**Deep-sea survey vehicle**

**Why**
- Ocean survey and search crews need a torpedo-shaped autonomous underwater vehicle that maps the seabed without a tow cable.
- They work from hired ships, with few hands and no workshop.

**What it does**
- Carries side-scan sonar, a multibeam sounder, a sub-bottom profiler and a CTD probe, all with a clear view or clean water.
- Surveys at 3 knots and reaches 4, with full steering at both. It still turns at 1 knot.
- Runs 24 h at a mean load of 560 W, on a nominal 30 V supply.
- Rolls less than 5° under way, so the sonar swath stays level.

**Size and handling**
- The ship's cradle fits a 533 mm hull. Local projections are allowed, up to 650 mm wide and 1,000 mm high overall.
- At most 5.8 m long and 900 kg in air.
- Breaks down into lengths under 2 m for air freight. Sections interchange between vehicles.
- Hangs from a single hook: 20 kN, up to 20° off plumb along the hull.
- Batteries change on deck with hand tools. No battery unit weighs over 25 kg.

**Environment**
- 4,500 m of sea water (46 MPa), near freezing at depth.
- Hot sun on deck.

**Safety and recovery**
- If power or control fails at depth, it surfaces unaided with at least 10 kg of net lift.
- It can then be found with its main supply dead. Its antennas stand at least 250 mm above the hull.
- The crew can pick it up without launching a boat.
- A deck stop cuts all drives and must not start an emergency ascent.
- The propulsor is guarded against hands and lines.

**Making**
- Ten a year, by a small machining and fabrication shop.
- No casting or injection tools; simple formers are acceptable.
- Final assembly by two people with a hoist.

# The design

**What 4,500 m does to the layout**

1. **The hull floods.** A dry aluminium hull of 533 mm, at 275 MPa yield and a factor of 1.25, needs a wall of 54 mm. That weighs 218 kg per metre and displaces 229 kg, so almost nothing is left for cargo. I let the sea in and keep it out only where electronics need air.

2. **Foam carries the weight.** Syntactic foam of 0.48 g/cm³ fills the spare room: 459 litres × (1.025 − 0.48) gives 250 kg of lift. The blocks are mostly 159 mm long, which suits a router. The upper ones are screwed to the frame, so their lift doesn't load the skin. Foam near the glass sphere has an R220 recess against the glass's R216, because neither material yields.

3. **Two kinds of dry housing.**
   - The computer, power board and locator sit in a bought 17 inch glass sphere, held on rubber between two cradles.
   - The sonar processors give off 45 W each, so they go into titanium bottles, 200 mm outside and 150 mm bore. The plain wall sees √3 × 46 × 100² / (100² − 75²) = 182 MPa, against a yield of 275.

**Energy that two people can lift**

4. **Nine oil-filled packs.** Eight potted 3.7 V, 60 Ah blocks in series give 29.6 V and 1.78 kWh, and nine packs give 16.0 kWh. The alternative is dry cells in glass. The 72 blocks fill 37 litres and a sphere holds 34.5, so two spheres are needed at about 60 kg each, far over the 25 kg limit. In oil, a bladder passes on the sea's pressure and a PVC case is enough.

5. **Packs drop onto their plugs.** Each stands lid down on guide pins over a flat junction box. One pin enters a round hole and the other a slot. The relief valve is in the case floor, which lies uppermost, where gas gathers.

**A frame that hangs from one hook**

6. **Rings, rails and webs.** 30 mm square rails join 20 mm rings, all of 6061-T6. Folded 2.5 mm webs take the shear, so the rail ends only pull and push.

7. **The eye stands on a beam.** A lift 20° off plumb hauls 20 × sin 20° = 6.8 kN along the hull, which would bend a hoop out of its plane. A 40 × 50 mm beam therefore runs through the hoop from ring to ring. The hoop takes the upright load and the rings take the haul. I estimate 70 MPa at the beam's eye holes.

8. **Sections locate on one round dowel and one diamond pin.** They stand 277 mm apart. Two round dowels would demand near-perfect spacing. The diamond pin accepts an error of about 0.28 mm, so jig-drilled sections interchange.

**A skin that shrinks**

9. **6 mm ASA half shells, fixed at one end.** At 46 MPa, ASA shortens by about 46 × (1 − 2 × 0.35) / 2,200 = 0.6%, or 9 mm on the battery shell. Screwed at both ends, it would load its screws. The free end instead slides under a 50 mm stainless band, which covers 22 mm of it. Disc springs keep the band bolts tight as the hull shrinks.

**Steering at one knot**

10. **A swivelling ducted propeller, no steering fins.** Two fins of 0.05 m² each, at a lift coefficient of 0.8, give about 11 N at 1 knot. The propeller can be run up in a turn: roughly 100 N of thrust, swung 15°, gives 26 N even at 1 knot. The duct also guards the blades from the side, with about 3 mm at the tips.

11. **Propeller drive.** I estimate 9.5 N m at 400 rpm for 4.6 knots. Direct drive would need a motor stack some 285 mm long. A 48 mm stack gives 1.6 N m, and a 10:1 planetary gearbox makes that about 14.4 N m at the shaft.

12. **Pitch and yaw actuators.** Two NEMA 17 lead-screw steppers push 800 N rated and 1,100 N peak. The 1.5 mm lead locks itself, so no brake is needed.

| Axis | Shortest lever | Rated / peak | Needed at 3 knots | At 4 knots |
|---|---|---|---|---|
| Pitch | about 50 mm | 40 / 55 N m | 17 | 31 |
| Yaw | 42 mm | 34 / 46 N m | 17 | 31 |

The water loads are estimates for full helm. The gimbal turns on 8 mm stainless pins in polymer bushes.

13. **One oil circuit for the tail.** Controller, motor and actuators share a spring-loaded compensator of 0.41 litres. About 3 litres of oil shrink by some 0.15 litres at depth. The wires to the motor and actuators run inside their oil hoses. The motor's hose stands in an arch, whose slack allows full pitch and yaw together.

**Coming home**

14. **Two steel drop weights.** Each weighs 9.8 kg, or 8.5 kg in water. The vehicle starts 3 kg heavy, is about 5 kg light without the first weight and 14 kg light without both. A timer with its own cells frees both if the heartbeat stops, but only below 5 m. The deck switch opens the drive supplies and the release coils' return, so a stop drops nothing.

15. **The nose tip is a float.** Released last, it draws out a recovery line that leads to the lifting eye, within reach from the ship. After an emergency ascent the timer frees it too, two minutes after the vehicle is back above 5 m.

**Making ten a year**
- Rings, bulkheads and plates: laser-cut, jig-drilled, anodised. Their outlines stay flat.
- Rails, beam and struts: sawn bar, drilled in jigs.
- Cylinder shells: cut flat and rolled hot. Nose and tail: thermoformed, with draft on the nose skirt.
- Round oil housings, bottles and shafts: turned, then milled where they need flats, seats or slots.
- Battery lids and junction boxes: milled from plate.
- Battery cases: milled from PVC half way from each side, leaving the core whole for smaller pieces.
- Duct: milled ASA. Vanes and propeller: printed with layers along the span, then bonded or keyed.
- Bought: sonars, navigation unit, glass, connectors, cells, motors, gearbox, bearings and seals.

**Assembly and service**
1. Build and oil-fill the packs; build bottles, sphere, actuators and thruster.
2. Frame each section. In the battery section, boxes and releases come in from the side, under the beam.
3. Join the sections on their pins, bolt the rings and plug the cables.
4. Fit lower foam and shells, then packs, straps, upper foam and upper shells.
5. Tighten the bands, hang the weights and press on the float.

To change packs, free the recovery line from the lifting eye and take off the upper half bands at both ends of the battery section, then its upper shell, foam halves and straps. A middle pack leaves only after an outer neighbour, because the beam is above it.

**Check against the brief**
- Cradle and envelope: met. The hull is 533 mm, 567 mm over the band springs (650 allowed) and 869 mm high (1,000 allowed).
- Length: met, 5.20 m straight and under 5.25 m at full helm, of 5.8 m allowed.
- Mass: met by estimate. The nominal figure is 750 kg; the balance with foam and oil comes to 780, and the limit is 900. To be weighed.
- Freight lengths: met; the tail is longest at about 1.77 m with its pin, under the 2 m limit.
- Interchange: the pins allow for it; to be tried between vehicles.
- Battery unit: about 18 kg with oil, to be weighed. The change with hand tools is to be tried on deck.
- Sonar views: met for the side-scan and profiler, all through open windows. The multibeam's swath isn't shown: past the skin's edge its projector sees 72° off plumb from its middle, but only 40° from the near edge of its flat face. The loss has to be worked out for the active face, and the window widened to suit. Each side-scan array's face runs from 67° off the keel to 10° above the seam, so its window cuts through the seam into both shells and bares it all. That leaves the lower shell at most a quarter of its bending stiffness there; the shells' stiffness is to be checked.
- Clean water for the CTD: to be tested in water. On the crown, the probe would stand in the wake of the mast and transducer. Its fin therefore stands 30° to one side, which puts the probe's axis at least 180 mm off their line (364 × sin 30°), and its near side 171 mm. I estimate that the wider wake, the transducer's, reaches 110 mm.
- Hot sun: to be tested. The longest shell grows an estimated 2.5 mm for 18 K of warming, and its free end stands 3.5 mm from the next shell. That gap closes at 3.5 / (1,497 × 0.000095) = 25 K, which hot sun can exceed, so it must be widened for the skin's peak temperature.
- Tooling: met, with no casting or injection tools. Assembly by two people is to be tried.
- 30 V supply: met, 29.6 V nominal.
- 24 h at 560 W: not shown yet. The sum gives 72 × 3.7 × 60 / 560 = 28.5 h warm, but 24.3 h with 15% lost to cold. Blocks of 50 Ah would give 23.8 h, with no reserve. Thicker blocks don't fit the full bay, so these need denser cells: at 500 Wh per litre, 60 Ah fill 0.44 litres (3.7 × 60 / 500) of a block's 0.51. Sample blocks are to be weighed, and tested near freezing, where they may lose 15%. If they lose more, the packs need more capacity.
- Speed, and turning at 1 knot: to be tested in water.
- Full steering: pitch has margin. Yaw at 4 knots needs more than a 38 mm lever's 30 N m, so its pin stands 63 mm off the axis and its shortest lever is 42 mm (800 × 0.042 = 34 N m). That clears the estimated 31 by under a tenth, so the duct's load at full helm is to be measured. With pitch and yaw both full, the rod's end passes the tail collar by about 1.5 mm. A 15°/s helm turns the pitch screw at up to about 1,060 rpm, where steppers lose torque, so force at speed needs a bench test.
- Roll: about 2° from 9.5 N m, with the weight an estimated 33 mm under the buoyancy. To be tested.
- Lift: to be proof-loaded. The eye sees an estimated 175 MPa, close to the yield of annealed 316. It is therefore of super duplex 1.4410 (tensile 730 MPa, 730 / 175 = 4.2 to breaking), hot-bent, then solution-annealed and quenched in water, as slow cooling makes it brittle.
- Depth: to be pressure-tested, especially around the bottles' screw holes and ports.
- Emergency lift: 14 kg by estimate until the float goes, against the 10 asked; about 8 kg remains afterwards. That is why the float goes last. At depth the 10 kg are still unproven: the 4 kg to spare are 0.5% of the 777 kg displaced, and foam and sea water each shrink by more at 46 MPa. The difference has to be worked out, and the trim or drop weights changed if it takes too much.
- Antennas: met, 320 mm above the hull, where 250 are asked. The locator has its own cells, which also feed the strobe; their running time is to be tested.
- Deck stop: provided, to be tried on deck.
- Guard: missed, as both ends of the duct let hands and lines in. Each needs a grille, whose gaps and drag are to be worked out.
- Boatless pickup: to be tried. With the main supply dead, the timer's cells free the float as well as the weights, and are sized for all three coils. At 14 kg of lift the vehicle rises at an estimated 0.3 m/s, so the last 5 m take some 17 s. After the timer's two minutes it is afloat, and can spare the float's lift.
- Known wear point: the lip seal's track on the shaft, which needs regular inspection. It is bare 316, far softer than the 45 HRC such seals ask for, so it must get a hard coating or a hardened sleeve, which the model lacks.

I have yet to draw the duct's two grilles into the model below, and I won't release it without them.

design.py (build123d, millimetres) builds the pieces and their assembly, and ends with product, the parts list, where each made piece names the folder of its shop programs. Part 1 of 6:

FILE: design.py
"""Deep-sea survey vehicle, 533 mm class: a flooded hull in five sections, driven and steered by one swivelling ducted propeller.

Hull sizes run aft from the nose (x) and out from the hull's axis (y, z). Round pieces and frames are built about their own z.
"""

import functools
import math
from typing import NamedTuple

from build123d import *


# ---- Hull
HULL_R, WALL, SEAM = 266.5, 6, 0.5
INNER_R = HULL_R - WALL
# A half shell is screwed at one end only, and slides under the band at the other: it shrinks up to 10 mm at depth, and grows 2.5 in the sun.
SLIDE_GAP = 3
# Round the hull it shrinks 1.2 mm at each screw, so it slides in slots under the heads of shoulder screws
SHOULDER, SHOULDER_HEAD, SHOULDER_THREAD, SHELL_SCREW_X = (8, WALL + 0.1), (16, 2), 9, 12
SHELL_SLOT, END_NOTCH, BAND_SLOT = (8.3, 12), (30, 12), (16.6, 22)  # along the hull and round it
BANDS = (330, 1650, 3150, 3440)
BAND_W, BAND_T, BAND_GAP = 50, 2, 1.2  # the gap is an angle, at each end of a half band
LUG_D, LUG_L, LUG_Z = 14, 20, 6
DISC_STACK = (8.2, 16, 9)  # bore, outside and fitted height: 500 N, and 320 N when the hull has shrunk at depth
LUG_Y = HULL_R + BAND_T + LUG_D / 2
AXIS_Z = HULL_R + BAND_T
NOSE_TIP_R, NOSE_BLEND, NOSE_DRAFT = 150, 70, 1.2  # the skirt has draft
TAPER_X, TAIL_X, TAIL_R = 4000, 4870, 135
TAPER_ARC = ((TAIL_X - TAPER_X) ** 2 + (HULL_R - TAIL_R) ** 2) / (2 * (HULL_R - TAIL_R))
VENT_D, DRAIN_D, WINDOW_R = 14, 24, 10
PAYLOAD_VENTS = ((1085, -10),)  # station, and angle from the crown toward the near side
BATTERY_VENTS = ((2055, 14), (2055, 24), (2575, 18))
TAIL_VENTS = ((4025, -10), (4020, 20))
DRAIN_ANGLE, DRAIN_PITCH = 38, 160
TAIL_DRAINS = (3620, 4170, 4620, 4740)

# ---- Frames and rails
RING_T, RING_OPENING, RING_BOLT_R = 20, 212, 236
RING_BOLTS, DOWEL_ANGLE, DOWEL_D, DOWEL_L, DOWEL_PROUD, DOWEL_LEAD = (35, 72, -15, -38), 54, 8, 30, 12, 0.8
# At each joint a round dowel locates the rings, and a diamond pin only keeps them from turning
DIAMOND_D, DIAMOND_LAND, DIAMOND_ANGLE = 7.9, 1.6, 60  # its head: across the lands, their width, and the angle between the flanks
SHELL_SCREWS = (-45, 45)  # angles from a half shell's crown
RAIL = 30
UPPER_RAIL, LOWER_RAIL = (228, 60), (115, -200)
RAIL_ENDS = [(side * y, z) for y, z in (UPPER_RAIL, LOWER_RAIL) for side in (1, -1)]
SHELF_Z, FLOOR_Z = UPPER_RAIL[1] + RAIL / 2, LOWER_RAIL[1] + RAIL / 2
BAYS = [(a + RING_T, b - RING_T) for a, b in zip(BANDS, BANDS[1:])]  # payload, battery and navigation sections
PLATE_T, PLATE_W = 8, 258

# ---- Lifting eye, recovery line and nose float
LIFT, LIFT_LEAN = 20000, 20  # N: twice the weight of the vehicle and its flood water, up to so many degrees off plumb
EYE_X, EYE_D, EYE_M, EYE_SPAN, EYE_BEND_R, EYE_LEAN = 2320, 25, 24, 110, 38, 40
EYE_FOOT_Z, EYE_KNEE_Z, EYE_THREAD = 156, 264, 102
EYE_SLANT = (EYE_SPAN / 2 - EYE_BEND_R) / math.sin(math.radians(EYE_LEAN))
BEAM_W, BEAM_H, BEAM_Z, BEAM_PLAY, HOOP_OPENING, CROWN_LUG = 40, 50, 208, 0.5, 172, (50, 44)
FAIRLEAD_X, FAIRLEAD_L, FAIRLEAD_W, FAIRLEAD_H, FAIRLEAD_BOLT = 415, 84, 44, 16, 30
CLIP, CLIP_LINE_Z, CLIP_THROAT = (30, 26, 38), 29, 10
LINE_D, SPLICE_D, SPLICE_L = 12, 20, 110
FLOAT_X, LOCKER_D, LOCKER_Z, LINE_NOTCH, FLOAT_EYE_Z = 155, 120, 120, (16, 28), 80
KEEPER_D, KEEPER_T, KEEPER_BORE, STALK_D, STALK_L, NOSE_BAR_W = 88, 10, 90, 12, 40, 70
EJECTOR_Y, EJECTOR_D, EJECTOR_WIRE, EJECTOR_COILS, EJECTOR_FREE, EJECTOR_FITTED = 110, 30, 2, 8, 100, 45  # 44 N each

# ---- Shear webs between the upper and lower rails
WEB_T, WEB_BEND_R, WEB_KNEE_Z, WEB_EDGE_Y, WEB_PLAY, WEB_CORNER = 2.5, 4, -144, 102, 1, 3
WEB_Y, WEB_FOOT_Z = UPPER_RAIL[0] - RAIL / 2, LOWER_RAIL[1] - RAIL / 2 - WEB_T
WEB_HEEL_Y = WEB_Y + WEB_FOOT_Z - WEB_KNEE_Z  # the slant lies at 45 degrees
WEBS = {  # span, and the screws to each side of its middle
    "payload": (BAYS[0], (0, 135, 270, 380, 535, 595)),
    "front": ((BAYS[1][0], EYE_X - RING_T / 2), (100, 210, 272)),
    "rear": ((EYE_X + RING_T / 2, BAYS[1][1]), (58, 175, 290, 348)),
    "short": (BAYS[2], (0, 64)),
}

# ---- Buoyancy and trim
# With 459 litres of foam the vehicle displaces 777 kg of sea water. It is 3 kg heavy at launch, 5 kg light and level without its
# descent weight, and 14 kg light without both. A trim plate is 0.7 kg in water, and each of the three stacks takes up to eight.
FOAM_GAP, FOAM_PITCH, FOAM_L = 2.5, 160, 159
FOAM_R = INNER_R - FOAM_GAP
CHANNEL_W, CHANNEL_H, FOAM_CORNER = 64, 32, 12
CROWN_SLOT_Z, ARRAY_FOAM_Z, SIDE_FOAM_Y, FLANK_FOAM_Z, CENTRE_FOAM_H, TAIL_FOAM_X = 152, 20, 206, -135, 204, 3933
LINER_GROOVE, LINER_GROOVE_W, LINER_GROOVE_Z, LINER_WELL_D = (3850, 4490), 68, 195, 126
RISER_X, RISER_D = 3884, 60
FOAM_SEAT, FOAM_HOLE_D, FOAM_NOTCH_D, FOAM_FLANGE_D = 20, 10, 24, 18  # the holes let a block shrink 1.3 mm toward each screw
NUT_POCKET_L, LINER_SCREW_X, CHEEK_REBATE = 120, 160, (83, 4)
RING_FOAM_WAY, TRUNK_WAY = (140, 56, 83), (60, 70, -118)  # width, height and middle for the cable channel; width, middle and top for the trunk
TIMER_FOAM, TIMER_FOAM_L = (174, 189), 64
SLICE_L, ARCH_L, ARCH_GAP, LEAD_WAY_H = 88, 146, 3, 85
HOOD_R, HOOD_L, HOOD_GROOVE = 220, 157, (40, 232)  # the groove passes over the sphere's vacuum port
RECESS_R = HOOD_R  # the blocks before and behind the sphere stay 4 mm off its glass, as the hood does
TRIM, TRIM_BOLT, NOSE_TRIM_Z, TAIL_TRIM_Y, TRIM_COUNTS = (120, 60, 10), 40, -100, 108, (2, 1)  # plates in the nose's stack, and in each of the tail's

# ---- Battery pack, lid down
PACK_L, PACK_W, PACK_H, PACK_PITCH = 384, 133, 210, 138
ROWS = (2112, 2528, 2930)
CASE_WALL, CASE_END_WALL, CASE_FLOOR, CASE_CORNER, CASE_POCKET_R = 10, 16, 12, 6, 12
LID_T, LID_FLANGE, LID_FLOOR, LID_BOSS_W, LID_POCKET_W = 24, 8, 10, 112, 104
LID_BOSS, LID_POCKET = (-182, 173), (-164, 155)
LID_HOLE_D = 5.8  # at depth the case's ends move 0.8 mm under the lid
HANDLE_W, HANDLE_T, HANDLE_CHANNEL, FILL_Y = 25, 1.5, (30, 5), 36
RELIEF_AT, RELIEF_BAY, RELIEF_HEAD = (-165, 51), 22, (14, 4)  # over the gap beside the cells, at the end that is highest on the way up
GASKET_T, SQUEEZE = 1.5, 0.3
END_PLATE_D, END_PLATE_T, END_VENT_D, END_SCREW_R, END_SCREW_COUNT = 118, 5, 22, 51, 16
BLADDER_D, BLADDER_L, BLADDER_T = 88, 50, 1  # 0.29 litres: at depth the oil and cells shrink by 0.24 and the case by 0.13
CASE_X = (-PACK_L / 2, PACK_L / 2 - END_PLATE_T - BLADDER_T)
CASE_Z = (LID_T + GASKET_T - SQUEEZE, PACK_H - CASE_FLOOR)
CASE_ROOM = (CASE_X[0] + CASE_WALL, CASE_X[1] - CASE_END_WALL)
BLADDER_Z = 115
LID_SCREWS = [(-171 + 42 * i, side * (PACK_W - CASE_WALL) / 2) for i in range(9) for side in (1, -1)] + [(CASE_X[0] + CASE_WALL / 2, 0), (CASE_X[1] - CASE_END_WALL / 2, 0)]
BRICK, BRICK_PITCH, BRICK_X, BRICK_COUNT = (38, 100, 135), 39, -159, 8
POST_Y, POST_D, POST_H, LINK_W, LINK_T = 30, 10, 12, 16, 2
GUIDE_X, GUIDE_D, GUIDE_L, GUIDE_COLLAR, PLUG_X = (-173, 164), 8, 11, 15, -140
GUIDE_PLAY, GUIDE_SLOT = 0.1, 11  # the pin beside the plug stands in a round hole, the far one in a slot
PLUG_D, PLUG_FLANGE_D, KEY_D, KEY_R, KEY_L, RING_NUT = 20, 34, 3, 14, 4, (27, 5)
PCB_T, PAD_T, WIRE_HOLE_D, JOINT_ROOM_D = 1.6, 3, 2.7, 8
PACK_BOARD, PACK_BOARD_X, PACK_BOARD_HOLES = (256, 92), 16, (122, 40)
PACK_TERMINALS = {"cells plus": (-108, -26), "cells minus": (62, -26), "out plus": (-108, 6), "out minus": (-86, -26), "data": (-86, 28), "taps": (40, 32)}

# ---- Junction boxes and drop weights
BOX_X, BOX_W, BOX_H, BOX_COVER_T, BOX_ROOF = (-195, -93), 328, 35, 4, 8
BOX_POCKET, BOX_POCKET_W, BOX_BOLT_X, BOX_PORT_Y, BOX_PORT_Z = (-158, -110), 304, -178, 60, 17
BOX_LAND, BOX_LAND_R, BOX_VENT_D, BOX_VENTS = (11, 8), 12, 8, (-60, 0, 60)  # the membrane's seat along the sides and at the ends
BOX_RECESS, BOX_PLUG = 2.5, (-122, 100)  # the membrane can swell by 24 ml; 30 K on deck take 6
BOX_SCREWS = [(x, side * y) for x in (BOX_POCKET[0] - BOX_LAND[0] / 2, BOX_POCKET[1] + BOX_LAND[0] / 2) for y in (30, 90, 146) for side in (1, -1)]
BUS_X, BUS_W, BUS_L, BUS_Z, FUSE_L = 5, 7, 290, 18, 23
BEARER_W, BEARER_L = 30, 320
PACK_Z = FLOOR_Z + BOX_H + GUIDE_COLLAR
STRAPS, STRAP_W, STRAP_T = (1990, 2650, 2970), 38, 6
WEIGHTS, WEIGHT_D, WEIGHT_WAY, WEIGHT_H, WEIGHT_Z = (1790, 2140), 170, 172, 60, -190  # ascent and descent weight
MAGNET_D, MAGNET_H, MAGNET_SCREW_R, RELEASE_L, RELEASE_BOLT = 80, 25, 26, 100, 32
TIMER_X, TIMER_D, TIMER_L, TIMER_BASE = 1876, 56, 180, 60

# ---- Payload and navigation
PROFILER_X, NAVIGATOR_X = 480, 3295
UNIT_D, UNIT_FLANGE_D, UNIT_FLANGE_T, UNIT_SCREW_R, UNIT_FACE_Z = 180, 218, 10, 100, -246
UNIT_PLATE_L, UNIT_PLATE_BOLT, PROFILER_TOP_Z, NAVIGATOR_TOP_Z = 220, 50, -50, 30
DEPTH_SENSOR = (-95, -88)
DECK, DECK_BOLTS = (610, 1450), (630, 1030, 1430)
SONARS = {  # station, size, screw pattern, cable outlet
    "receiver": (680, (110, 184, 55), (25, 70), -40),
    "projector": (900, (300, 80, 62), (130, 25), 120),
    "hydrophone": (1260, (360, 120, 45), (150, 40), 162),
}
BOTTLES, BOTTLE_Z, BOTTLE_D, BOTTLE_BORE, BOTTLE_L = (815, 1235), -62, 200, 150, 240
CAP_T, CAP_SPIGOT, CAP_SCREW_R, CAP_PORT_R, RACK_HOLES = 32, 24, 88, 40, (45, 45)
SADDLE_T, SADDLE_W, SADDLE_X, SADDLE_GAP, SADDLE_FOOT_Y, CLAMP_Y, CLAMP_H, CLAMP_R = 20, 254, 85, 4, 60, 114, 68, 118
ARRAY_X, ARRAY_L, ARRAY_Y, ARRAY_Z, ARRAY_SCREWS, ARRAY_WINDOW = 1150, 630, WEB_Y + 1, -100, (-270, 0, 270), (66, 78, 95)  # a window's edge in the lower shell and in the upper, and its end past the seam
ARRAY_LEAD, ARRAY_LEAD_D = (1032, 30), 22

# ---- Main electronics in a 17 inch glass sphere
SPHERE_R, SPHERE_INNER_R, CRADLE_R, PAD_LIP, PAD_W = 216, 202, 150, 4, 15
STRUT_D, STRUT_L = 22, 316
BRACE_T, BRACE_R, BRACE_FOOT, BRACE_W, BRACE_PAD, BRACE_ANGLES = 15, 221, 90, 19, (34, 46), (-26.5, -90, -153.5)  # the ring's bolts lie between the feet
SPHERE_X = BANDS[3] + RING_T + STRUT_L / 2
BULKHEAD_X = BANDS[3] + RING_T + STRUT_L
PORTS = {  # azimuth from aft, dip, and thread
    "payload": (155, 8, 12), "navigation": (205, 8, 12), "releases": (205, 21, 12), "transducer": (25, 8, 12), "service": (25, 21, 12), "switch": (-25, 8, 12), "probe": (0, 21, 12),
    "trunk": (155, 21, 16), "tail": (-25, 21, 16), "mast": (0, 8, 16),
}
PORT_SEAT, TAPE_W, TAPE_T = 0.8, 24, 0.6
BASE_D, BASE_TOP_Z, POST_R, POST_L = 200, -162, 70, 80
CHASSIS, CHASSIS_T = (240, 260), 4
CHASSIS_Z = BASE_TOP_Z + POST_L
MODULES = {"computer": ((-62, 72), (96, 90, 90)), "switch": ((62, 98), (90, 56, 30)), "converter": ((62, 26), (62, 58, 22)), "locator": ((-62, 7), (90, 32, 70))}
POWER_BOARD, POWER_BOARD_Y, POWER_BOARD_HOLES, SPACER_L = (170, 110), -68, (79, 49), 12
POWER_TERMINALS = {
    "trunk": (-70, 20), "tail": (-38, -22), "payload": (-4, -22), "converter": (18, -22), "navigation": (40, -22), "tail data": (62, -22),
    "releases": (-70, -12), "data": (-62, -46), "pack data": (-46, -46), "switch": (72, -2), "12 V": (72, 22), "probe": (60, 44), "locator": (40, 44),
}

# ---- Tail frame, controller and compensator
GIMBAL_X = 4895
TAIL_STRUT, TAIL_STRUT_AT = 25, (160, 90)
TAIL_WEB_PITCH, TAIL_WEB_SCREWS, TAIL_WINDOW_D, TAIL_WINDOW_PITCH, TAIL_WINDOWS = 105, 7, 100, 160, 4
AFT_T, AFT_R, AFT_X = 15, 207, 4527
FORK_Y, FORK_T, FORK_ROOT, FORK_SHOULDER, FORK_TONGUE, FORK_SCREWS = 100, 12, 110, 66, 17, (-92, -45, 45, 92)
COLLAR_L, COLLAR_BORE, COLLAR_SCREW_Z = 22, 228, 59
COLLAR_SCREWS = {-78: 10.5, -25: 9, 25: 9, 78: 10.5}  # angle from the crown, and the hole that lets the shell shrink toward the crown
RELIEF_D, RELIEF_R, RELIEF_ANGLE = 70, 88, 47
CAN_AT, CAN_D, CAN_BORE, CAN_L, CAN_LID_T, CAN_SPIGOT = (-40, 10), 144, 120, 150, 14, 10
CAN_SCREW_R, CAN_MOUNT_R, CAN_PORT_R, CAN_OPENING, CAN_BOARD_D, CAN_BOARD_HOLES = 66, 52, 26, 82, 114, (38, 28)
TAIL_TERMINALS, MOTOR_WAY_D = {"supply": (-36, 14), "drive": (-36, -14), "pitch": (16, 40), "yaw": (16, -40)}, 13
WELL_X, COMP_PLATE_T, COMP_PLATE_L, COMP_PLATE_BOLT = 4170, 8, 150, 50
COMP_D, COMP_BORE, COMP_FLANGE_D, COMP_FLANGE_T, COMP_SCREW_R = 110, 90, 140, 10, 63
COMP_DEPTH, COMP_FLOOR, COMP_DOME, COMP_STROKE = 112, 16, 40, (-32, 40)  # 0.41 litres
PISTON_D, PISTON_L, PISTON_CROWN, DIAPHRAGM_T, DIAPHRAGM_ROLL = 80, 44, 26, 1, 20
STEM_D, STEM_L, STEM_GRIP, SPRING_SEAT = 8, 152, 16, 4
SPRING_D, SPRING_WIRE, SPRING_COILS, SPRING_FREE = 70, 4.2, 7, 215  # 0.20 to 0.38 bar over the stroke
SPRING_FITTED = COMP_DEPTH + SPRING_SEAT - PISTON_CROWN
COMP_PLATE_Z = -TAIL_STRUT_AT[1] + TAIL_STRUT / 2
COMP_Z = COMP_PLATE_Z + COMP_PLATE_T + COMP_FLANGE_T
ANODE, ANODE_AT, RELEASE_ANODE, ANODE_SEAT = (60, 30, 20), (0, 180), (0, -68), 8
BUTTON_D, PLATE_BUTTON, ARM_BUTTON = 30, (93, 92), (-85, -3)

# ---- Gimbal: sizes from its centre
SWING = 15
GIMBAL_R, GIMBAL_BORE, GIMBAL_HALF = 100, 170, 35
PIVOT_D, PIVOT_L, BUSH_D, BUSH_L, BUSH_FLANGE, END_PLAY = 8, 16, 10, 12, 1, 0.25  # ISO 7379 shoulder screws
GIMBAL_FLAT, POD_FLAT = FORK_Y - BUSH_FLANGE - END_PLAY, 83.4
PIVOT_SEAT = PIVOT_L - BUSH_L - BUSH_FLANGE - 2 * END_PLAY
FOOT_T, FOOT_W, FOOT_SCREW_Y, FOOT_Z, LEVER_T = 10, 92, 38, 83, 20
TONGUE_T, BALL_W = 12, 9
YAW_PIN, YAW_LEAN, ARM_Y, ARM_BOSS = (-66, 63), 3.5, (-14, 8), (12, 8, 10)  # the boss reaches forward, aft and outward
YAW_Z = FOOT_Z - LEVER_T / 2 - BALL_W / 2
BRACKET_T, BRACKET_FOOT, BRACKET_SCREWS = 15, 20, (-2, 17)
BRACKET_Z = YAW_Z - BALL_W / 2 - BRACKET_T / 2

# ---- Actuator: sizes from its anchor
ACTUATOR_L, STROKE, LEAD = 244, (-20, 27), 1.5  # pitch takes -18 to 25 of it, yaw -14 to 20
ROD_END_L, ROD_END_GRIP, ROD_END_D, ROD_END_W, BALL_D = 36, 12, 20, 7, 12.7
BARREL_D, BARREL_BORE, BARREL_SCREW_R, BARREL_EDGE, TUBE_D, TUBE_BORE = 70, 56, 31.3, 6, 30, 22
CAP_X, BARREL_X, STEPPER_X, TUBE_X, NOSE_X = 30, 38, 110, 118, 192
STEPPER, STEPPER_L, STEPPER_BOSS, STEPPER_HOLES, SCREW_D, SCREW_L = 42, 60, 2, (15.5, 15.5), 8, 62  # NEMA 17
RAM_D, RAM_HEAD_L, RAM_FLATS, NUT_L, ACTUATOR_PORT_R = 14, 16, 18, 12, 16
OIL_SLOT, OIL_SLOT_DEPTH, OIL_HOLE_D, REAM_SHORT = (54, 16), 3.5, 3, 0.25
RAM_X = STEPPER_X + STEPPER_BOSS - STROKE[0]
STOP_X = RAM_X + RAM_HEAD_L + STROKE[1]
LUG_REACH = (GIMBAL_X - GIMBAL_HALF - AFT_X - AFT_T - ACTUATOR_L) / 2
YAW_ANCHOR = (YAW_PIN[0] - ACTUATOR_L * math.cos(math.radians(YAW_LEAN)), YAW_PIN[1] - ACTUATOR_L * math.sin(math.radians(YAW_LEAN)))

# ---- Thruster: sizes from the gimbal's centre
POD_R, POD_FRONT, NECK_R, CONE_X, POD_END, CONE_SLOPE = 84, -25, 64, 100, 170, 0.35
POD_BORE, POD_CAVITY_X, POD_PASSAGE, POD_SCREW_R = 104, 72, 34, 61
FLANGE_D, FLANGE_T, SPIGOT_L = 136, 12, 10
MOTOR_D, MOTOR_FRONT, MOTOR_FLOOR_X, MOTOR_SCREW_R, MOTOR_PORT_Y = 96, -135, -116, 43, -26
STATOR_D, STATOR_BORE, STATOR_X, ROTOR_D, ROTOR_BORE, ROTOR_X = 76, 42, (-102, -54), 41, 16, (-96, -60)
MOTOR_BEARING, THRUST_BEARING, LIP_SEAL = (12, 28, 8), (17, 40, 12), (17, 30, 7)  # 6001, 7203, DIN 3760
RATIO, GEARBOX_D, GEARBOX_END, GEARBOX_PILOT, GEARBOX_SCREW_R, OIL_WAY_R = 10, 60, 50, 40, 26, 32.5
INPUT_D, INPUT_END, OUTPUT_D, OUTPUT_END, SOCKET_D, SOCKET_SCREWS = 10, 4, 14, 78, 28, (60, 72)
THRUST_X, SEAL_CAP_D, SEAL_CAP_END, SEAL_SCREW_R = 137, 70, 182, 28
MOTOR_WAVE, THRUST_WAVE, SHIM = (21, 27.6, 1.5, 0.3, 3), (32, 39.4, 3, 0.8, 4), (17.1, 24, 0.5)  # bore, outside, fitted height, strip and waves
SLEEVE_X, SLEEVE_D, STUB_D, STUB_END, SET_SCREW_X, SET_SCREW_L, FLAT_L = (186, 226), 24, 14, 216, 202, 16, 14
FLANGE_X, GEARBOX_X = POD_FRONT - FLANGE_T, POD_FRONT + SPIGOT_L
HUB_END, HUB_WALL, HUB_SCREW_X, VANE_COUNT = 180, 7, 140, 8
VANE_SECTIONS = ((40, 130, 60, 11), (190, 190, 38, 7))  # radius, middle, chord, thickness
TENON_X, TENON_L, TENON_T, TENON_DEPTH = 136, 30, 5, 3.5
DUCT_X, DUCT_R, DUCT_LIP_R, DUCT_CREST_X, THROAT, DUCT_EXIT_R, DUCT_EDGE = (145, 305), 190, 4, 195, (245, 163), 170, 2.5
SPINNER, SPINNER_R = (184, 276), (42, 10)
BLADE_X, BLADE_PITCH, BLADE_COUNT = 236, 520, 3  # 4.6 knots at 400 rpm and 9.5 N m
BLADE_SECTIONS = ((13, 40, 13), (45, 52, 11), (90, 66, 8), (130, 60, 5), (159, 32, 3))  # radius, chord, thickness

# ---- Fittings on the tail
MAST_X, MAST_H, MAST_CHORD, MAST_T, MAST_WALL = 3950, 328, 72, 32, 2
MAST_FOOT, MAST_SOCKET, MAST_BOLT = (136, 66, 18), 14, 52
MAST_FLOODS, MAST_VENTS, MAST_VENT_D = ((-22, 12), (19, 8)), (11.5, 34.5), 4  # flood holes (place, diameter) in the foot, vents in the head
MAST_HEAD, MAST_HEAD_X, HEAD_SOCKET, PATCH_D, PATCH_X = (132, 52, 28), 24, 10, 38, (-12, 58)
TRANSDUCER_D, TRANSDUCER_H, TRANSDUCER_SEAT_H, TRANSDUCER_BOLT = 112, 84, 8, 36
PANEL_X, PANEL, PANEL_BOLT, PANEL_PORT = 4282, (96, 64, 16), 37, 15
PANEL_WALL, PANEL_POCKET_D, PANEL_NUT_H = 6, 26, 6
FIN_X, FIN_FOOT, FIN_BOLT, FIN_TOP, FIN_T, PROBE_RISE = 4410, (150, 50, 8), 62, (-32, 130), 30, 17
FIN_ANGLE = -30  # from the crown, out of the wake of the mast and transducer
FIN_WAY, FIN_NUT = (24, 130, 178), (113, 32)  # in the liner: width, reach and floor of the lead's way; middle and diameter of the nuts' wells
PROBE_D, PROBE_L, PROBE_TIP_D = 24, 236, 10
INLINE_D, INLINE_L, MAST_PLUG = 16, 70, (19.7, -12, 30)

# ---- Standard sizes
PITCH = {3: 0.5, 4: 0.7, 5: 0.8, 6: 1, 8: 1.25, 10: 1.5, 12: 1.75, 24: 3}
CLEARANCE = {3: 3.4, 4: 4.5, 5: 5.5, 6: 6.6, 8: 9, 10: 11, 24: 26}
CAP_HEAD = {3: (5.5, 2.5), 4: (7, 3), 5: (8.5, 4), 6: (10, 5), 8: (13, 6), 10: (16, 8)}  # ISO 4762: head, key
SUNK_HEAD = 2.24  # ISO 10642, times the thread
GROOVE_DEPTH, GROOVE_WIDTH = 0.8, 1.35  # O-ring grooves, times the cord
WASHER_T, THIN_WASHER_T = 1.6, 1  # ISO 7089: M6 and M8; M5 and the sealing washers
SLIP = 0.04  # spigots and slides are this much under their bores
GLUE = 0.15  # the gap in a bonded joint
X, Y, Z = Vector(1, 0, 0), Vector(0, 1, 0), Vector(0, 0, 1)


# ======================================================================= Features
class Bore(NamedTuple):
    """A drilled hole: depth is that of its full diameter."""

    d: float
    depth: float
    blind: bool = False
    tap: float = 0
    pitch: float = 0
    thread: float = 0
    sink: float = 0
    seat: tuple = ()
    reamed: bool = False


def clear(m, depth):
    return Bore(CLEARANCE[m], depth)


def sunk(m, depth):
    return Bore(CLEARANCE[m], depth, sink=SUNK_HEAD * m)


def seated(m, depth, seat):
    return Bore(CLEARANCE[m], depth, seat=(CAP_HEAD[m][0] + 1, seat))


def tapped(m, depth, pitch=0):
    pitch = pitch or PITCH[m]
    return Bore(round(m - pitch + 0.001, 1), depth, tap=m, pitch=pitch, thread=depth)


def blind(m, grip):
    """For a screw that goes in by grip: the thread runs two pitches further, the drill two more."""
    thread = grip + 2 * PITCH[m]
    return tapped(m, thread)._replace(depth=thread + 2 * PITCH[m], blind=True)


@functools.cache
def cutter(bore):
    r, mouth = bore.d / 2, (bore.tap or bore.d) / 2
    if bore.sink:
        top = [(bore.sink / 2, 1), (bore.sink / 2, 0), (mouth, mouth - bore.sink / 2)]
    elif bore.seat:
        top = [(bore.seat[0] / 2, 1), (bore.seat[0] / 2, -bore.seat[1]), (mouth, -bore.seat[1])]
    else:
        top = [(mouth, 1)]
    if bore.blind:
        step = [(mouth, -bore.thread), (r, -bore.thread)] if bore.tap else []
        end = [*step, (r, -bore.depth), (0, -bore.depth - r / math.tan(math.radians(59)))]
    else:
        end = [(mouth, -bore.depth - 1), (0, -bore.depth - 1)]
    with BuildPart() as tool:
        with BuildSketch(Plane.XZ):
            Polygon((0, 1), *top, *end, align=None)
        revolve(axis=Axis.Z)
    return tool.part


_drilled = []


def drill(bore, mouths):
    """Cuts a hole at each mouth, a location whose z points out of the piece, and lists it for the drilling programs."""
    with Locations(*mouths):
        add(cutter(bore), mode=Mode.SUBTRACT)
    _drilled.extend((bore, mouth.position, -mouth.z_axis.direction) for mouth in mouths)


def piece(build):
    """A piece is built once, and carries the list of its holes."""

    @functools.cache
    @functools.wraps(build)
    def built(*sizes):
        _drilled.clear()
        part = build(*sizes)
        part.holes = tuple((bore, tuple(at), tuple(way)) for bore, at, way in _drilled)
        return part

    return built


def facing(out, *points):
    return [Plane(point, z_dir=out).location for point in points]


def on_top(z, points):
    return facing(Z, *((x, y, z) for x, y in points))


def below(z, points):
    return facing(-Z, *((x, y, z) for x, y in points))


def polar(r, angle):
    return r * math.cos(math.radians(angle)), r * math.sin(math.radians(angle))


def circle(r, count, start=0):
    return [polar(r, start + 360 * i / count) for i in range(count)]


def corners(x, y):
    return [(x, y), (-x, y), (-x, -y), (x, -y)]


def radial(r, z, angles, lean=0):
    """Mouths round the own z axis; on a cone they lean toward +z."""
    return [Rot(0, 0, angle) * Pos(r, 0, z) * Rot(0, 90 - lean, 0) for angle in angles]


def middle(span):
    return (span[0] + span[1]) / 2


def length(span):
    return span[1] - span[0]


def slab(span, width, corner):
    """A rounded rectangle over a span of x."""
    with BuildSketch() as sketch:
        with Locations((middle(span), 0)):
            RectangleRounded(length(span), width, corner)
    return sketch.sketch


def rod(d, start, end, mode=Mode.ADD):
    with Locations((0, 0, (start + end) / 2)):
        Cylinder(d / 2, abs(end - start), mode=mode)


def block(x, y, z, mode=Mode.ADD):
    with Locations((middle(x), middle(y), middle(z))):
        Box(abs(length(x)), abs(length(y)), abs(length(z)), mode=mode)


def stepped(outside, inside=(), edge=0.5, body=None):
    """The half section of a turned piece: steps (diameter, from, to) less bores, every outer corner chamfered as a lead-in."""
    with BuildSketch() as sketch:
        if body:
            add(body)
        for steps, mode in ((outside, Mode.ADD), (inside, Mode.SUBTRACT)):
            for d, start, end in steps:
                with Locations((d / 4, (start + end) / 2)):
                    Rectangle(d / 2, abs(end - start), mode=mode)
        face = sketch.face()
        around = lambda v: sum(face.is_inside((v.X + dx, v.Y + dy, 0)) for dx, dy in circle(0.05, 12, 10))
        outer = [v for v in sketch.vertices() if v.X > 0.01 and around(v) <= 4]
        if edge and outer:
            chamfer(outer, edge)
    return Plane.XZ * sketch.sketch


def groove(d, z, cord, inside=False):
    """An O-ring groove in a spigot of diameter d, or in a bore."""
    depth = GROOVE_DEPTH * cord * (1 if inside else -1)
    with BuildSketch(Plane.XZ) as sketch:
        with Locations((d / 2 + depth / 2 - math.copysign(0.1, depth), z)):
            Rectangle(abs(depth) + 0.2, GROOVE_WIDTH * cord)
    revolve(sketch.sketch, Axis.Z, mode=Mode.SUBTRACT)


def foil(chord, thickness):
    """A symmetric foil along x, nose toward -x, with a land at its trailing edge."""
    half, land, belly = chord / 2, min(0.7, thickness / 4), 0.65 * thickness
    with BuildSketch() as sketch:
        with BuildLine():
            Bezier((half, land), (0, belly), (-half, belly), (-half, 0))
            Bezier((-half, 0), (-half, -belly), (0, -belly), (half, -land))
            Line((half, -land), (half, land))
        make_face()
    return sketch.sketch


# ======================================================================= Skin
def hull_radius(x, inset=0):
    if x <= TAPER_X:
        return HULL_R - inset
    return HULL_R - TAPER_ARC + math.sqrt((TAPER_ARC - inset) ** 2 - (x - TAPER_X) ** 2)


def hull_slope(x):
    return math.degrees(math.asin(max(x - TAPER_X, 0) / TAPER_ARC))


def skin(x, angle=0):
    """A place on a half shell, angle from its crown toward the near side, with z along the normal."""
    return Rot(angle, 0, 0) * Pos(x, 0, hull_radius(x)) * Rot(0, hull_slope(x), 0)


@functools.cache
def tail_body(inset, start, end):
    """The upper half of the tail, inset from the skin."""
    tip, knee = (end, hull_radius(end, inset)), (TAPER_X, HULL_R - inset)
    with BuildPart() as body:
        with BuildSketch():
            with BuildLine():
                Polyline(tip, (end, 0), (start, 0), (start, HULL_R - inset), knee)
                RadiusArc(knee, tip, TAPER_ARC - inset)
            make_face()
        revolve(axis=Axis.X, revolution_arc=180)
    return body.part


@functools.cache
def nose_body(inset, end):
    """The nose about z, tip at z = 0: a cap, a shoulder and a skirt, inset from the skin."""
    blend, draft = math.radians(NOSE_BLEND), math.radians(NOSE_DRAFT)
    cap = Vector(NOSE_TIP_R * math.cos(blend), NOSE_TIP_R * (1 - math.sin(blend)))
    shoulder = ((HULL_R - cap.X) * math.cos(draft) - (BANDS[0] - cap.Y) * math.sin(draft)) / (1 - math.cos(blend - draft))
    centre = cap - Vector(math.cos(blend), -math.sin(blend)) * shoulder
    first, second = (centre + Vector(math.cos(a), -math.sin(a)) * (shoulder - inset) for a in (blend, draft))
    with BuildPart() as body:
        with BuildSketch(Plane.XZ):
            with BuildLine():
                RadiusArc((0, inset), first, inset - NOSE_TIP_R)
                RadiusArc(first, second, inset - shoulder)
                Polyline(second, (second.X + (end - second.Y) * math.tan(draft), end), (0, end), (0, inset))
            make_face()
        revolve(axis=Axis.Z)
    return body.part


ALL_ROUND = [side + angle for side in (90, 270) for angle in SHELL_SCREWS]
NOSE_RING_R = INNER_R - RING_T * math.tan(math.radians(NOSE_DRAFT))
NOSE_SCREWS = radial(HULL_R - RING_T / 2 * math.tan(math.radians(NOSE_DRAFT)), BANDS[0] - RING_T / 2, ALL_ROUND)
TAIL_SCREWS = [skin(TAIL_X - COLLAR_L / 2 + 1, a) for a in COLLAR_SCREWS]
FITTINGS = {"mast": (MAST_X, MAST_BOLT), "transducer": (WELL_X, TRANSDUCER_BOLT), "panel": (PANEL_X, PANEL_BOLT), "fin": (FIN_X, FIN_BOLT, FIN_ANGLE)}


def bolted(station, spread, angle=0):
    """The two bolt holes of a fitting, on the crown or at an angle from it."""
    return [skin(station + side * spread, angle) for side in (-1, 1)]


def bay_slots(bay):
    """Size, station and angle of a half shell's slots. The short one's free end is notched for the screws that locate the last band."""
    slots = [(SHELL_SLOT, bay[0] - RING_T + SHELL_SCREW_X, a) for a in SHELL_SCREWS]
    notches = [(END_NOTCH, BANDS[3] - SHELL_SCREW_X + (END_NOTCH[0] - END_NOTCH[1]) / 2, a) for a in SHELL_SCREWS]
    return slots + notches * (bay == BAYS[2])


def slot(size):
    with BuildSketch() as sketch:
        SlotOverall(max(size), min(size), rotation=90 * (size[1] > size[0]))
    return sketch.sketch


def cut_slots(slots):
    for size, x, angle in slots:
        extrude(skin(x, angle) * slot(size), 2 * WALL, both=True, mode=Mode.SUBTRACT)


def line_notch():
    """Lets the line out of its locker; it is open toward the float."""
    block(pair(0, LINE_NOTCH[0] / 2), (LOCKER_Z, HULL_R), (0, FLOAT_X + LINE_NOTCH[1]), Mode.SUBTRACT)


@piece
def make_nose_shell():
    with BuildPart() as shell:
        add(nose_body(0, BANDS[0] - SEAM))
        add(nose_body(WALL, BANDS[0] + WALL), mode=Mode.SUBTRACT)
        split(bisect_by=Plane.XY.offset(FLOAT_X + SEAM))
        line_notch()
        drill(sunk(6, WALL), NOSE_SCREWS)
    return shell.part


@piece
def make_nose_cap():
    with BuildPart() as cap:
        add(nose_body(0, BANDS[0] - SEAM))
        add(nose_body(WALL, BANDS[0] + WALL), mode=Mode.SUBTRACT)
        split(bisect_by=Plane.XY.offset(FLOAT_X - SEAM), keep=Keep.BOTTOM)
        drill(Bore(VENT_D, WALL + 1), below(0, [(0, 0)]))  # flood hole
    return cap.part


def sector(span, angles, inner, outer):
    """Part of a tube along x, between two angles from the crown."""
    with BuildPart() as body:
        with BuildSketch(Plane.XZ.rotated((angles[0], 0, 0))):
            with Locations((middle(span), (inner + outer) / 2)):
                Rectangle(length(span), outer - inner)
        revolve(axis=Axis.X, revolution_arc=length(angles))
    return body.part


def window(span, angles):
    with BuildPart() as body:
        add(sector(span, angles, INNER_R - 1, HULL_R + 1))
        fillet(body.edges().filter_by(lambda e: abs(e.length - WALL - 2) < 0.01), WINDOW_R)
    return body.part


SHELL_ANGLE = 90 - math.degrees(SEAM / HULL_R)


def shell_span(bay):
    return bay[0] - RING_T + SEAM, bay[1] + RING_T - SLIDE_GAP


def half_shell(bay, windows=(), holes=(), lower=False):
    drains = [(x, side * DRAIN_ANGLE) for x in range(bay[0] + DRAIN_PITCH // 2, bay[1] - DRAIN_D, DRAIN_PITCH) for side in (1, -1)]
    with BuildPart() as shell:
        add(sector(shell_span(bay), (-SHELL_ANGLE, SHELL_ANGLE), INNER_R, HULL_R))
        for span, angles in windows:
            add(window(span, angles), mode=Mode.SUBTRACT)
        for d, places in holes:
            drill(Bore(d, WALL), places)
        if lower:
            drill(Bore(DRAIN_D, WALL), [skin(*drain) for drain in drains])
        cut_slots(bay_slots(bay))
    shell.part.windows = windows
    return shell.part


def keel_window(x, long, wide):
    """A window under a unit of that size."""
    half = math.degrees(math.asin((wide / 2 + 6) / INNER_R))
    return (x - long / 2 - 6, x + long / 2 + 6), (-half, half)


def flank_windows(edge):
    """Bare the side-scan arrays from that angle to the seam, and cut through the shell's edge."""
    span = (ARRAY_X - ARRAY_L / 2 - 6, ARRAY_X + ARRAY_L / 2 + 6)
    return [(span, (edge, ARRAY_WINDOW[2])), (span, (-ARRAY_WINDOW[2], -edge))]


@piece
def make_payload_upper_shell():
    return half_shell(BAYS[0], flank_windows(ARRAY_WINDOW[1]), [(VENT_D, [skin(*v) for v in PAYLOAD_VENTS]), (CLEARANCE[6], bolted(FAIRLEAD_X, FAIRLEAD_BOLT))])


@piece
def make_payload_lower_shell():
    flanks = flank_windows(ARRAY_WINDOW[0])
    keel = [keel_window(x, long - 20, wide) for x, (long, wide, _), _, _ in SONARS.values()]
    return half_shell(BAYS[0], [keel_window(PROFILER_X, UNIT_D, UNIT_D), *keel, *flanks], lower=True)


@piece
def make_battery_upper_shell():
    return half_shell(BAYS[1], [keel_window(EYE_X, EYE_SPAN + EYE_D, EYE_D)], [(VENT_D, [skin(*v) for v in BATTERY_VENTS])])


@piece
def make_battery_lower_shell():
    return half_shell(BAYS[1], [keel_window(x, WEIGHT_WAY, WEIGHT_WAY) for x in WEIGHTS], lower=True)


@piece
def make_short_upper_shell():
    return half_shell(BAYS[2])


@piece
def make_short_lower_shell():
    return half_shell(BAYS[2], [keel_window(NAVIGATOR_X, UNIT_D, UNIT_D)], lower=True)


def tail_shell(holes):
    with BuildPart() as shell:
        add(tail_body(0, BANDS[3] + SLIDE_GAP, TAIL_X))
        add(tail_body(WALL, BANDS[3] - WALL, TAIL_X + WALL), mode=Mode.SUBTRACT)
        split(bisect_by=Plane.XY.offset(SEAM))
        for d, screw in zip(COLLAR_SCREWS.values(), TAIL_SCREWS):
            drill(Bore(d, WALL), [screw])
        for d, places in holes:
            drill(Bore(d, WALL), places)
    return shell.part


@piece
def make_tail_upper_shell():
    bolts = [hole for fitting in FITTINGS.values() for hole in bolted(*fitting)]
    leads = [skin(MAST_X), skin(WELL_X), skin(FIN_X, FIN_ANGLE), *bolted(PANEL_X, PANEL_PORT)]
    floods = [(d, [skin(MAST_X + x)]) for x, d in MAST_FLOODS]
    return tail_shell([(CLEARANCE[6], bolts), (20, leads), (VENT_D, [skin(*v) for v in TAIL_VENTS]), *floods])


@piece
def make_tail_lower_shell():
    return tail_shell([(DRAIN_D, [skin(x) for x in TAIL_DRAINS])])


BAND_SLOTS = [(BAND_SLOT, SHELL_SCREW_X, a) for a in SHELL_SCREWS]


@piece
def make_band():
    """The heads of two shell screws lie flush in its slots, so that it cannot walk along the hull."""
    with BuildPart() as band:
        add(sector((-BAND_W / 2, BAND_W / 2), (BAND_GAP - 90, 90 - BAND_GAP), HULL_R, HULL_R + BAND_T))
        cut_slots(BAND_SLOTS)
    return band.part


def band_lug(bore):
    with BuildPart() as lug:
        rod(LUG_D, 0, LUG_L)
        drill(bore, on_top(LUG_L, [(0, 0)]))
    return lug.part


@piece
def make_band_lug():
    return band_lug(clear(8, LUG_L))


@piece
def make_band_nut():
    return band_lug(tapped(8, LUG_L))


# ======================================================================= Frames and rails
RING_BOLT_HEADS = on_top(RING_T, [polar(RING_BOLT_R, a) for a in RING_BOLTS])
TAIL_STRUTS = corners(*TAIL_STRUT_AT)


MAGNET_SCREWS = circle(MAGNET_SCREW_R, 3, 90)


BRACE_PLACES = [Rot(0, 0, angle) * Plane((BRACE_R, 0, 0), x_dir=Z, z_dir=X).location for angle in BRACE_ANGLES]
BRACE_FEET = [tuple((place * Pos(0, y, BRACE_T / 2)).position)[:2] for place in BRACE_PLACES for y in (-BRACE_FOOT, BRACE_FOOT)]
BEAM_END = (0, BEAM_Z)


def ring(outer, opening, bar=0, lug=()):
    """A joining ring, its mating face at z = 0. Turned over, its bolts and dowel meet the threads and the slip hole of its twin."""
    with BuildSketch() as outline:
        Circle(outer)
        Circle(opening, mode=Mode.SUBTRACT)
        if bar:
            Rectangle(bar, outer + opening)
        if lug:
            with Locations(BEAM_END):
                RectangleRounded(*lug, 10)
    extrude(outline.sketch, RING_T)
    drill(sunk(10, RING_T), RING_BOLT_HEADS)
    drill(tapped(10, RING_T), below(0, [polar(RING_BOLT_R, 180 - a) for a in RING_BOLTS]))
    drill(Bore(DOWEL_D - 0.03, RING_T, reamed=True), below(0, [polar(RING_BOLT_R, DOWEL_ANGLE)]))
    drill(Bore(DOWEL_D + 0.03, RING_T, reamed=True), below(0, [polar(RING_BOLT_R, 180 - DOWEL_ANGLE)]))


@piece
def make_joining_ring():
    """In the battery section the lug in its crown takes an end of the lifting beam."""
    with BuildPart() as frame:
        ring(INNER_R, RING_OPENING, lug=CROWN_LUG)
        drill(blind(6, SHOULDER_THREAD), radial(INNER_R, SHELL_SCREW_X, ALL_ROUND))
        drill(sunk(10, RING_T), below(0, [*RAIL_ENDS, BEAM_END]))
    return frame.part

@piece
def make_nose_ring():
    """Its upright bar carries the float's magnet and the forward trim weights, and closes the line's locker."""
    with BuildPart() as frame:
        ring(NOSE_RING_R, RING_OPENING, NOSE_BAR_W)
        drill(blind(6, 10), radial(NOSE_RING_R, RING_T / 2, ALL_ROUND))
        drill(Bore(RING_T, RING_T), below(0, [(0, 0)]))
        drill(sunk(6, RING_T), below(0, MAGNET_SCREWS))
        drill(tapped(8, RING_T), below(0, [(0, y) for y in pair(NOSE_TRIM_Z, TRIM_BOLT)]))
    return frame.part


@piece
def make_tail_ring():
    with BuildPart() as frame:
        ring(INNER_R, CRADLE_R)
        drill(sunk(10, RING_T), below(0, RAIL_ENDS))
        drill(sunk(8, RING_T), below(0, BRACE_FEET))
    return frame.part


def rail(bay, holes=(), side=RAIL):
    """A square bar along x, tapped at both ends; holes are (bore, stations, way out)."""
    with BuildPart() as bar:
        block(bay, (-side / 2, side / 2), (-side / 2, side / 2))
        drill(blind(10, 25), facing(-X, (bay[0], 0, 0)) + facing(X, (bay[1], 0, 0)))
        for bore, stations, out in holes:
            drill(bore, facing(out, *(X * x + out * side / 2 for x in stations)))
    return bar.part


def pair(x, spread):
    return [x - spread, x + spread]


def web_offsets(kind):
    return sorted({x for offset in WEBS[kind][1] for x in pair(0, offset)})


def web_threads(out, *kinds):
    return tapped(6, RAIL), [middle(WEBS[kind][0]) + x for kind in kinds for x in web_offsets(kind)], out


RELEASE_BOLTS = [x for weight in WEIGHTS for x in pair(weight, RELEASE_BOLT)]
ROW_BOLTS = [row + x for row in ROWS for x in (BOX_BOLT_X, GUIDE_X[1])]
TAIL_BAY = (BULKHEAD_X + RING_T, AFT_X)
TAIL_WEB_OFFSETS = [TAIL_WEB_PITCH * (k - TAIL_WEB_SCREWS // 2) for k in range(TAIL_WEB_SCREWS)]
LINER_SCREWS = [(x, y) for x in pair(middle(TAIL_BAY), LINER_SCREW_X) for y in pair(0, TAIL_STRUT_AT[0])]
# Where each block of foam starts: in the payload bay, and before and behind the lifting hoop
SLOTS = [[start + FOAM_PITCH * k + SEAM for k in range(int((end - start) // FOAM_PITCH))] for start, end in (BAYS[0], (BAYS[1][0], EYE_X), (EYE_X + RING_T / 2, BAYS[1][1]))]
SHORT_SLOTS = (BAYS[2][0] + SEAM, BAYS[2][1] - SLICE_L - SEAM)
FOAM_SCREWS = [[x + FOAM_L / 2 for x in SLOTS[0]], [x + FOAM_L / 2 for x in SLOTS[1] + SLOTS[2]], [SHORT_SLOTS[0] + FOAM_L / 2, SHORT_SLOTS[1] + SLICE_L / 2]]
HOOD_SCREWS = pair(0, SEAM + HOOD_L / 2)


@piece
def make_payload_upper_rail():
    return rail(BAYS[0], [(sunk(8, RAIL), [ARRAY_X + x for x in ARRAY_SCREWS], Z), (tapped(6, RAIL), FOAM_SCREWS[0], Z), web_threads(Y, "payload")])


@piece
def make_payload_lower_rail():
    return rail(BAYS[0], [(tapped(8, RAIL), [*pair(PROFILER_X, UNIT_PLATE_BOLT), *DECK_BOLTS], Z), web_threads(Z, "payload")])


@piece
def make_battery_upper_rail():
    return rail(BAYS[1], [(tapped(8, RAIL), STRAPS, Z), (tapped(6, RAIL), FOAM_SCREWS[1], Z), (clear(8, RAIL), [EYE_X], Y), web_threads(Y, "front", "rear")])


@piece
def make_battery_lower_rail():
    return rail(BAYS[1], [(tapped(8, RAIL), [*RELEASE_BOLTS, *ROW_BOLTS, TIMER_X], Z), (clear(8, RAIL), [EYE_X], Y), web_threads(Z, "front", "rear")])


@piece
def make_short_upper_rail():
    return rail(BAYS[2], [(tapped(6, RAIL), FOAM_SCREWS[2], Z), web_threads(Y, "short")])


@piece
def make_short_rail():
    return rail(BAYS[2], [(tapped(8, RAIL), pair(NAVIGATOR_X, UNIT_PLATE_BOLT), Z), web_threads(Z, "short")])


def web_screws(kind):
    upper = facing(-Y, *((x, WEB_Y - WEB_T, UPPER_RAIL[1]) for x in web_offsets(kind)))
    return upper + below(WEB_FOOT_Z, [(x, LOWER_RAIL[0]) for x in web_offsets(kind)])


@piece
def make_web(kind):
    """Screwed inside an upper rail and under a lower one, it takes the shear of a lift by the eye, so that the rails' ends only pull and push.

    At the full lift the sheet bears 9 MPa, a web screw 2.5 kN and a rail screw 9 kN. Turned end for end, it serves the other side.
    """
    mitre = WEB_T * math.tan(math.radians(22.5))
    outer = [(WEB_Y, SHELF_Z), (WEB_Y, WEB_KNEE_Z), (WEB_HEEL_Y, WEB_FOOT_Z), (WEB_EDGE_Y, WEB_FOOT_Z)]
    inner = [(WEB_Y - WEB_T, SHELF_Z), (WEB_Y - WEB_T, WEB_KNEE_Z + mitre), (WEB_HEEL_Y - mitre, WEB_FOOT_Z + WEB_T), (WEB_EDGE_Y, WEB_FOOT_Z + WEB_T)]
    with BuildPart() as web:
        with BuildSketch(Plane.YZ):
            with BuildLine():
                FilletPolyline(*outer, radius=WEB_BEND_R + WEB_T)
                FilletPolyline(*inner, radius=WEB_BEND_R)
                for end in (0, -1):
                    Line(outer[end], inner[end])
            make_face()
        extrude(amount=length(WEBS[kind][0]) / 2 - WEB_PLAY, both=True)
        fillet(web.edges().filter_by(lambda edge: abs(edge.length - WEB_T) < 0.001), WEB_CORNER)
        drill(clear(6, WEB_T), web_screws(kind))
        if kind == "payload":
            drill(Bore(ARRAY_LEAD_D, WEB_T), facing(Y, *((x, WEB_Y, ARRAY_LEAD[1]) for x in pair(0, ARRAY_LEAD[0] - middle(BAYS[0])))))
    return web.part


@piece
def make_tail_strut():
    upright = [*pair(WELL_X, COMP_PLATE_BOLT), *pair(middle(TAIL_BAY), LINER_SCREW_X)]
    return rail(TAIL_BAY, [(tapped(6, TAIL_STRUT), upright, Z), (tapped(6, TAIL_STRUT), [middle(TAIL_BAY) + x for x in TAIL_WEB_OFFSETS], Y)], TAIL_STRUT)


TAIL_WEB_MOUTHS = on_top(WEB_T, [(x, y) for x in TAIL_WEB_OFFSETS for y in pair(0, TAIL_STRUT_AT[1])])


@piece
def make_tail_web():
    """Screwed outside an upper and a lower strut, it takes the tail's shear: 1.5 kN a side at the full lift, 0.9 kN on a screw."""
    with BuildPart() as web:
        with BuildSketch():
            RectangleRounded(length(TAIL_BAY) - 2 * WEB_PLAY, 2 * TAIL_STRUT_AT[1] + TAIL_STRUT, WEB_CORNER)
            with GridLocations(TAIL_WINDOW_PITCH, 0, TAIL_WINDOWS, 1):
                Circle(TAIL_WINDOW_D / 2, mode=Mode.SUBTRACT)
        extrude(amount=WEB_T)
        drill(clear(6, WEB_T), TAIL_WEB_MOUTHS)
    return web.part


@piece
def make_sphere_strut():
    with BuildPart() as strut:
        rod(STRUT_D, 0, STRUT_L)
        drill(blind(10, 25), below(0, [(0, 0)]) + on_top(STRUT_L, [(0, 0)]))
        drill(tapped(6, STRUT_D), facing(Y, *((0, STRUT_D / 2, STRUT_L / 2 + z) for z in HOOD_SCREWS)))
    return strut.part


@piece
def make_sphere_brace():
    """Three crosses stand between the cradles, 5 mm off the glass. They take the tail's shear and twist, so that the struts only pull and push."""
    half, edge, slope = STRUT_L / 2, BRACE_W / 2, BRACE_FOOT / (STRUT_L / 2)
    heel = half - BRACE_PAD[1]
    arm = [(edge / slope, 0), (half, BRACE_FOOT - edge), (half, BRACE_FOOT + edge), (half - BRACE_PAD[0], BRACE_FOOT + edge), (heel, heel * slope + edge), (0, edge)]
    upper = arm + [(-x, y) for x, y in arm[-2::-1]]
    with BuildPart() as brace:
        with BuildSketch() as sketch:
            Polygon(*upper, *((x, -y) for x, y in upper[-2:0:-1]), align=None)
            fillet(sketch.vertices().filter_by(lambda v: abs(v.X) < half - 1), 10)
        extrude(amount=BRACE_T)
        for way in (X, -X):
            drill(blind(8, 20), facing(way, *(way * half + Vector(0, y, BRACE_T / 2) for y in pair(0, BRACE_FOOT))))
    return brace.part


BEAM_SCREW = radial(INNER_R - SEAM, RING_T / 2, [90])[0]


@piece
def make_lifting_hoop():
    """The rails lie in its notches, and the lifting beam in its crown; it takes the upright part of a lift, in its own plane."""
    with BuildPart() as hoop:
        with BuildSketch():
            Circle(INNER_R - SEAM)
            with BuildSketch(mode=Mode.SUBTRACT) as opening:
                Circle(HOOP_OPENING)
                SlotOverall(2 * HOOP_OPENING + 30, 110, rotation=90)
                with Locations((0, HOOP_OPENING + 20)):
                    Rectangle(140, 56, mode=Mode.SUBTRACT)
            with Locations((0, BEAM_Z - BEAM_PLAY / 2)):
                Rectangle(BEAM_W + BEAM_PLAY, BEAM_H + BEAM_PLAY, mode=Mode.SUBTRACT)
            for y, z in RAIL_ENDS:
                with Locations((y + math.copysign(100 - RAIL / 2, y), z)):
                    Rectangle(200, RAIL + 0.4, mode=Mode.SUBTRACT)
        extrude(amount=RING_T)
        for y, z in RAIL_ENDS:
            out = X * math.copysign(1, y)
            drill(blind(8, 15), facing(out, Vector(y, z, RING_T / 2) - out * RAIL / 2))
        drill(sunk(6, INNER_R - SEAM - BEAM_Z - BEAM_H / 2), [BEAM_SCREW])
    return hoop.part


@piece
def make_lifting_beam():
    """A strongback through the hoop from ring to ring. The rings take a haul along the hull, and its length the eye's overturning.

    The full lift at its greatest lean pulls 6.8 kN along it, and bends it to 70 MPa at the eye's holes.
    """
    with BuildPart() as beam:
        block(BAYS[1], pair(0, BEAM_W / 2), pair(0, BEAM_H / 2))
        drill(blind(10, 25), facing(-X, (BAYS[1][0], 0, 0)) + facing(X, (BAYS[1][1], 0, 0)))
        drill(clear(EYE_M, BEAM_H), on_top(BEAM_H / 2, [(x, 0) for x in pair(EYE_X, EYE_SPAN / 2)]))
        drill(blind(6, 10), on_top(BEAM_H / 2, [(EYE_X, 0)]))
    return beam.part
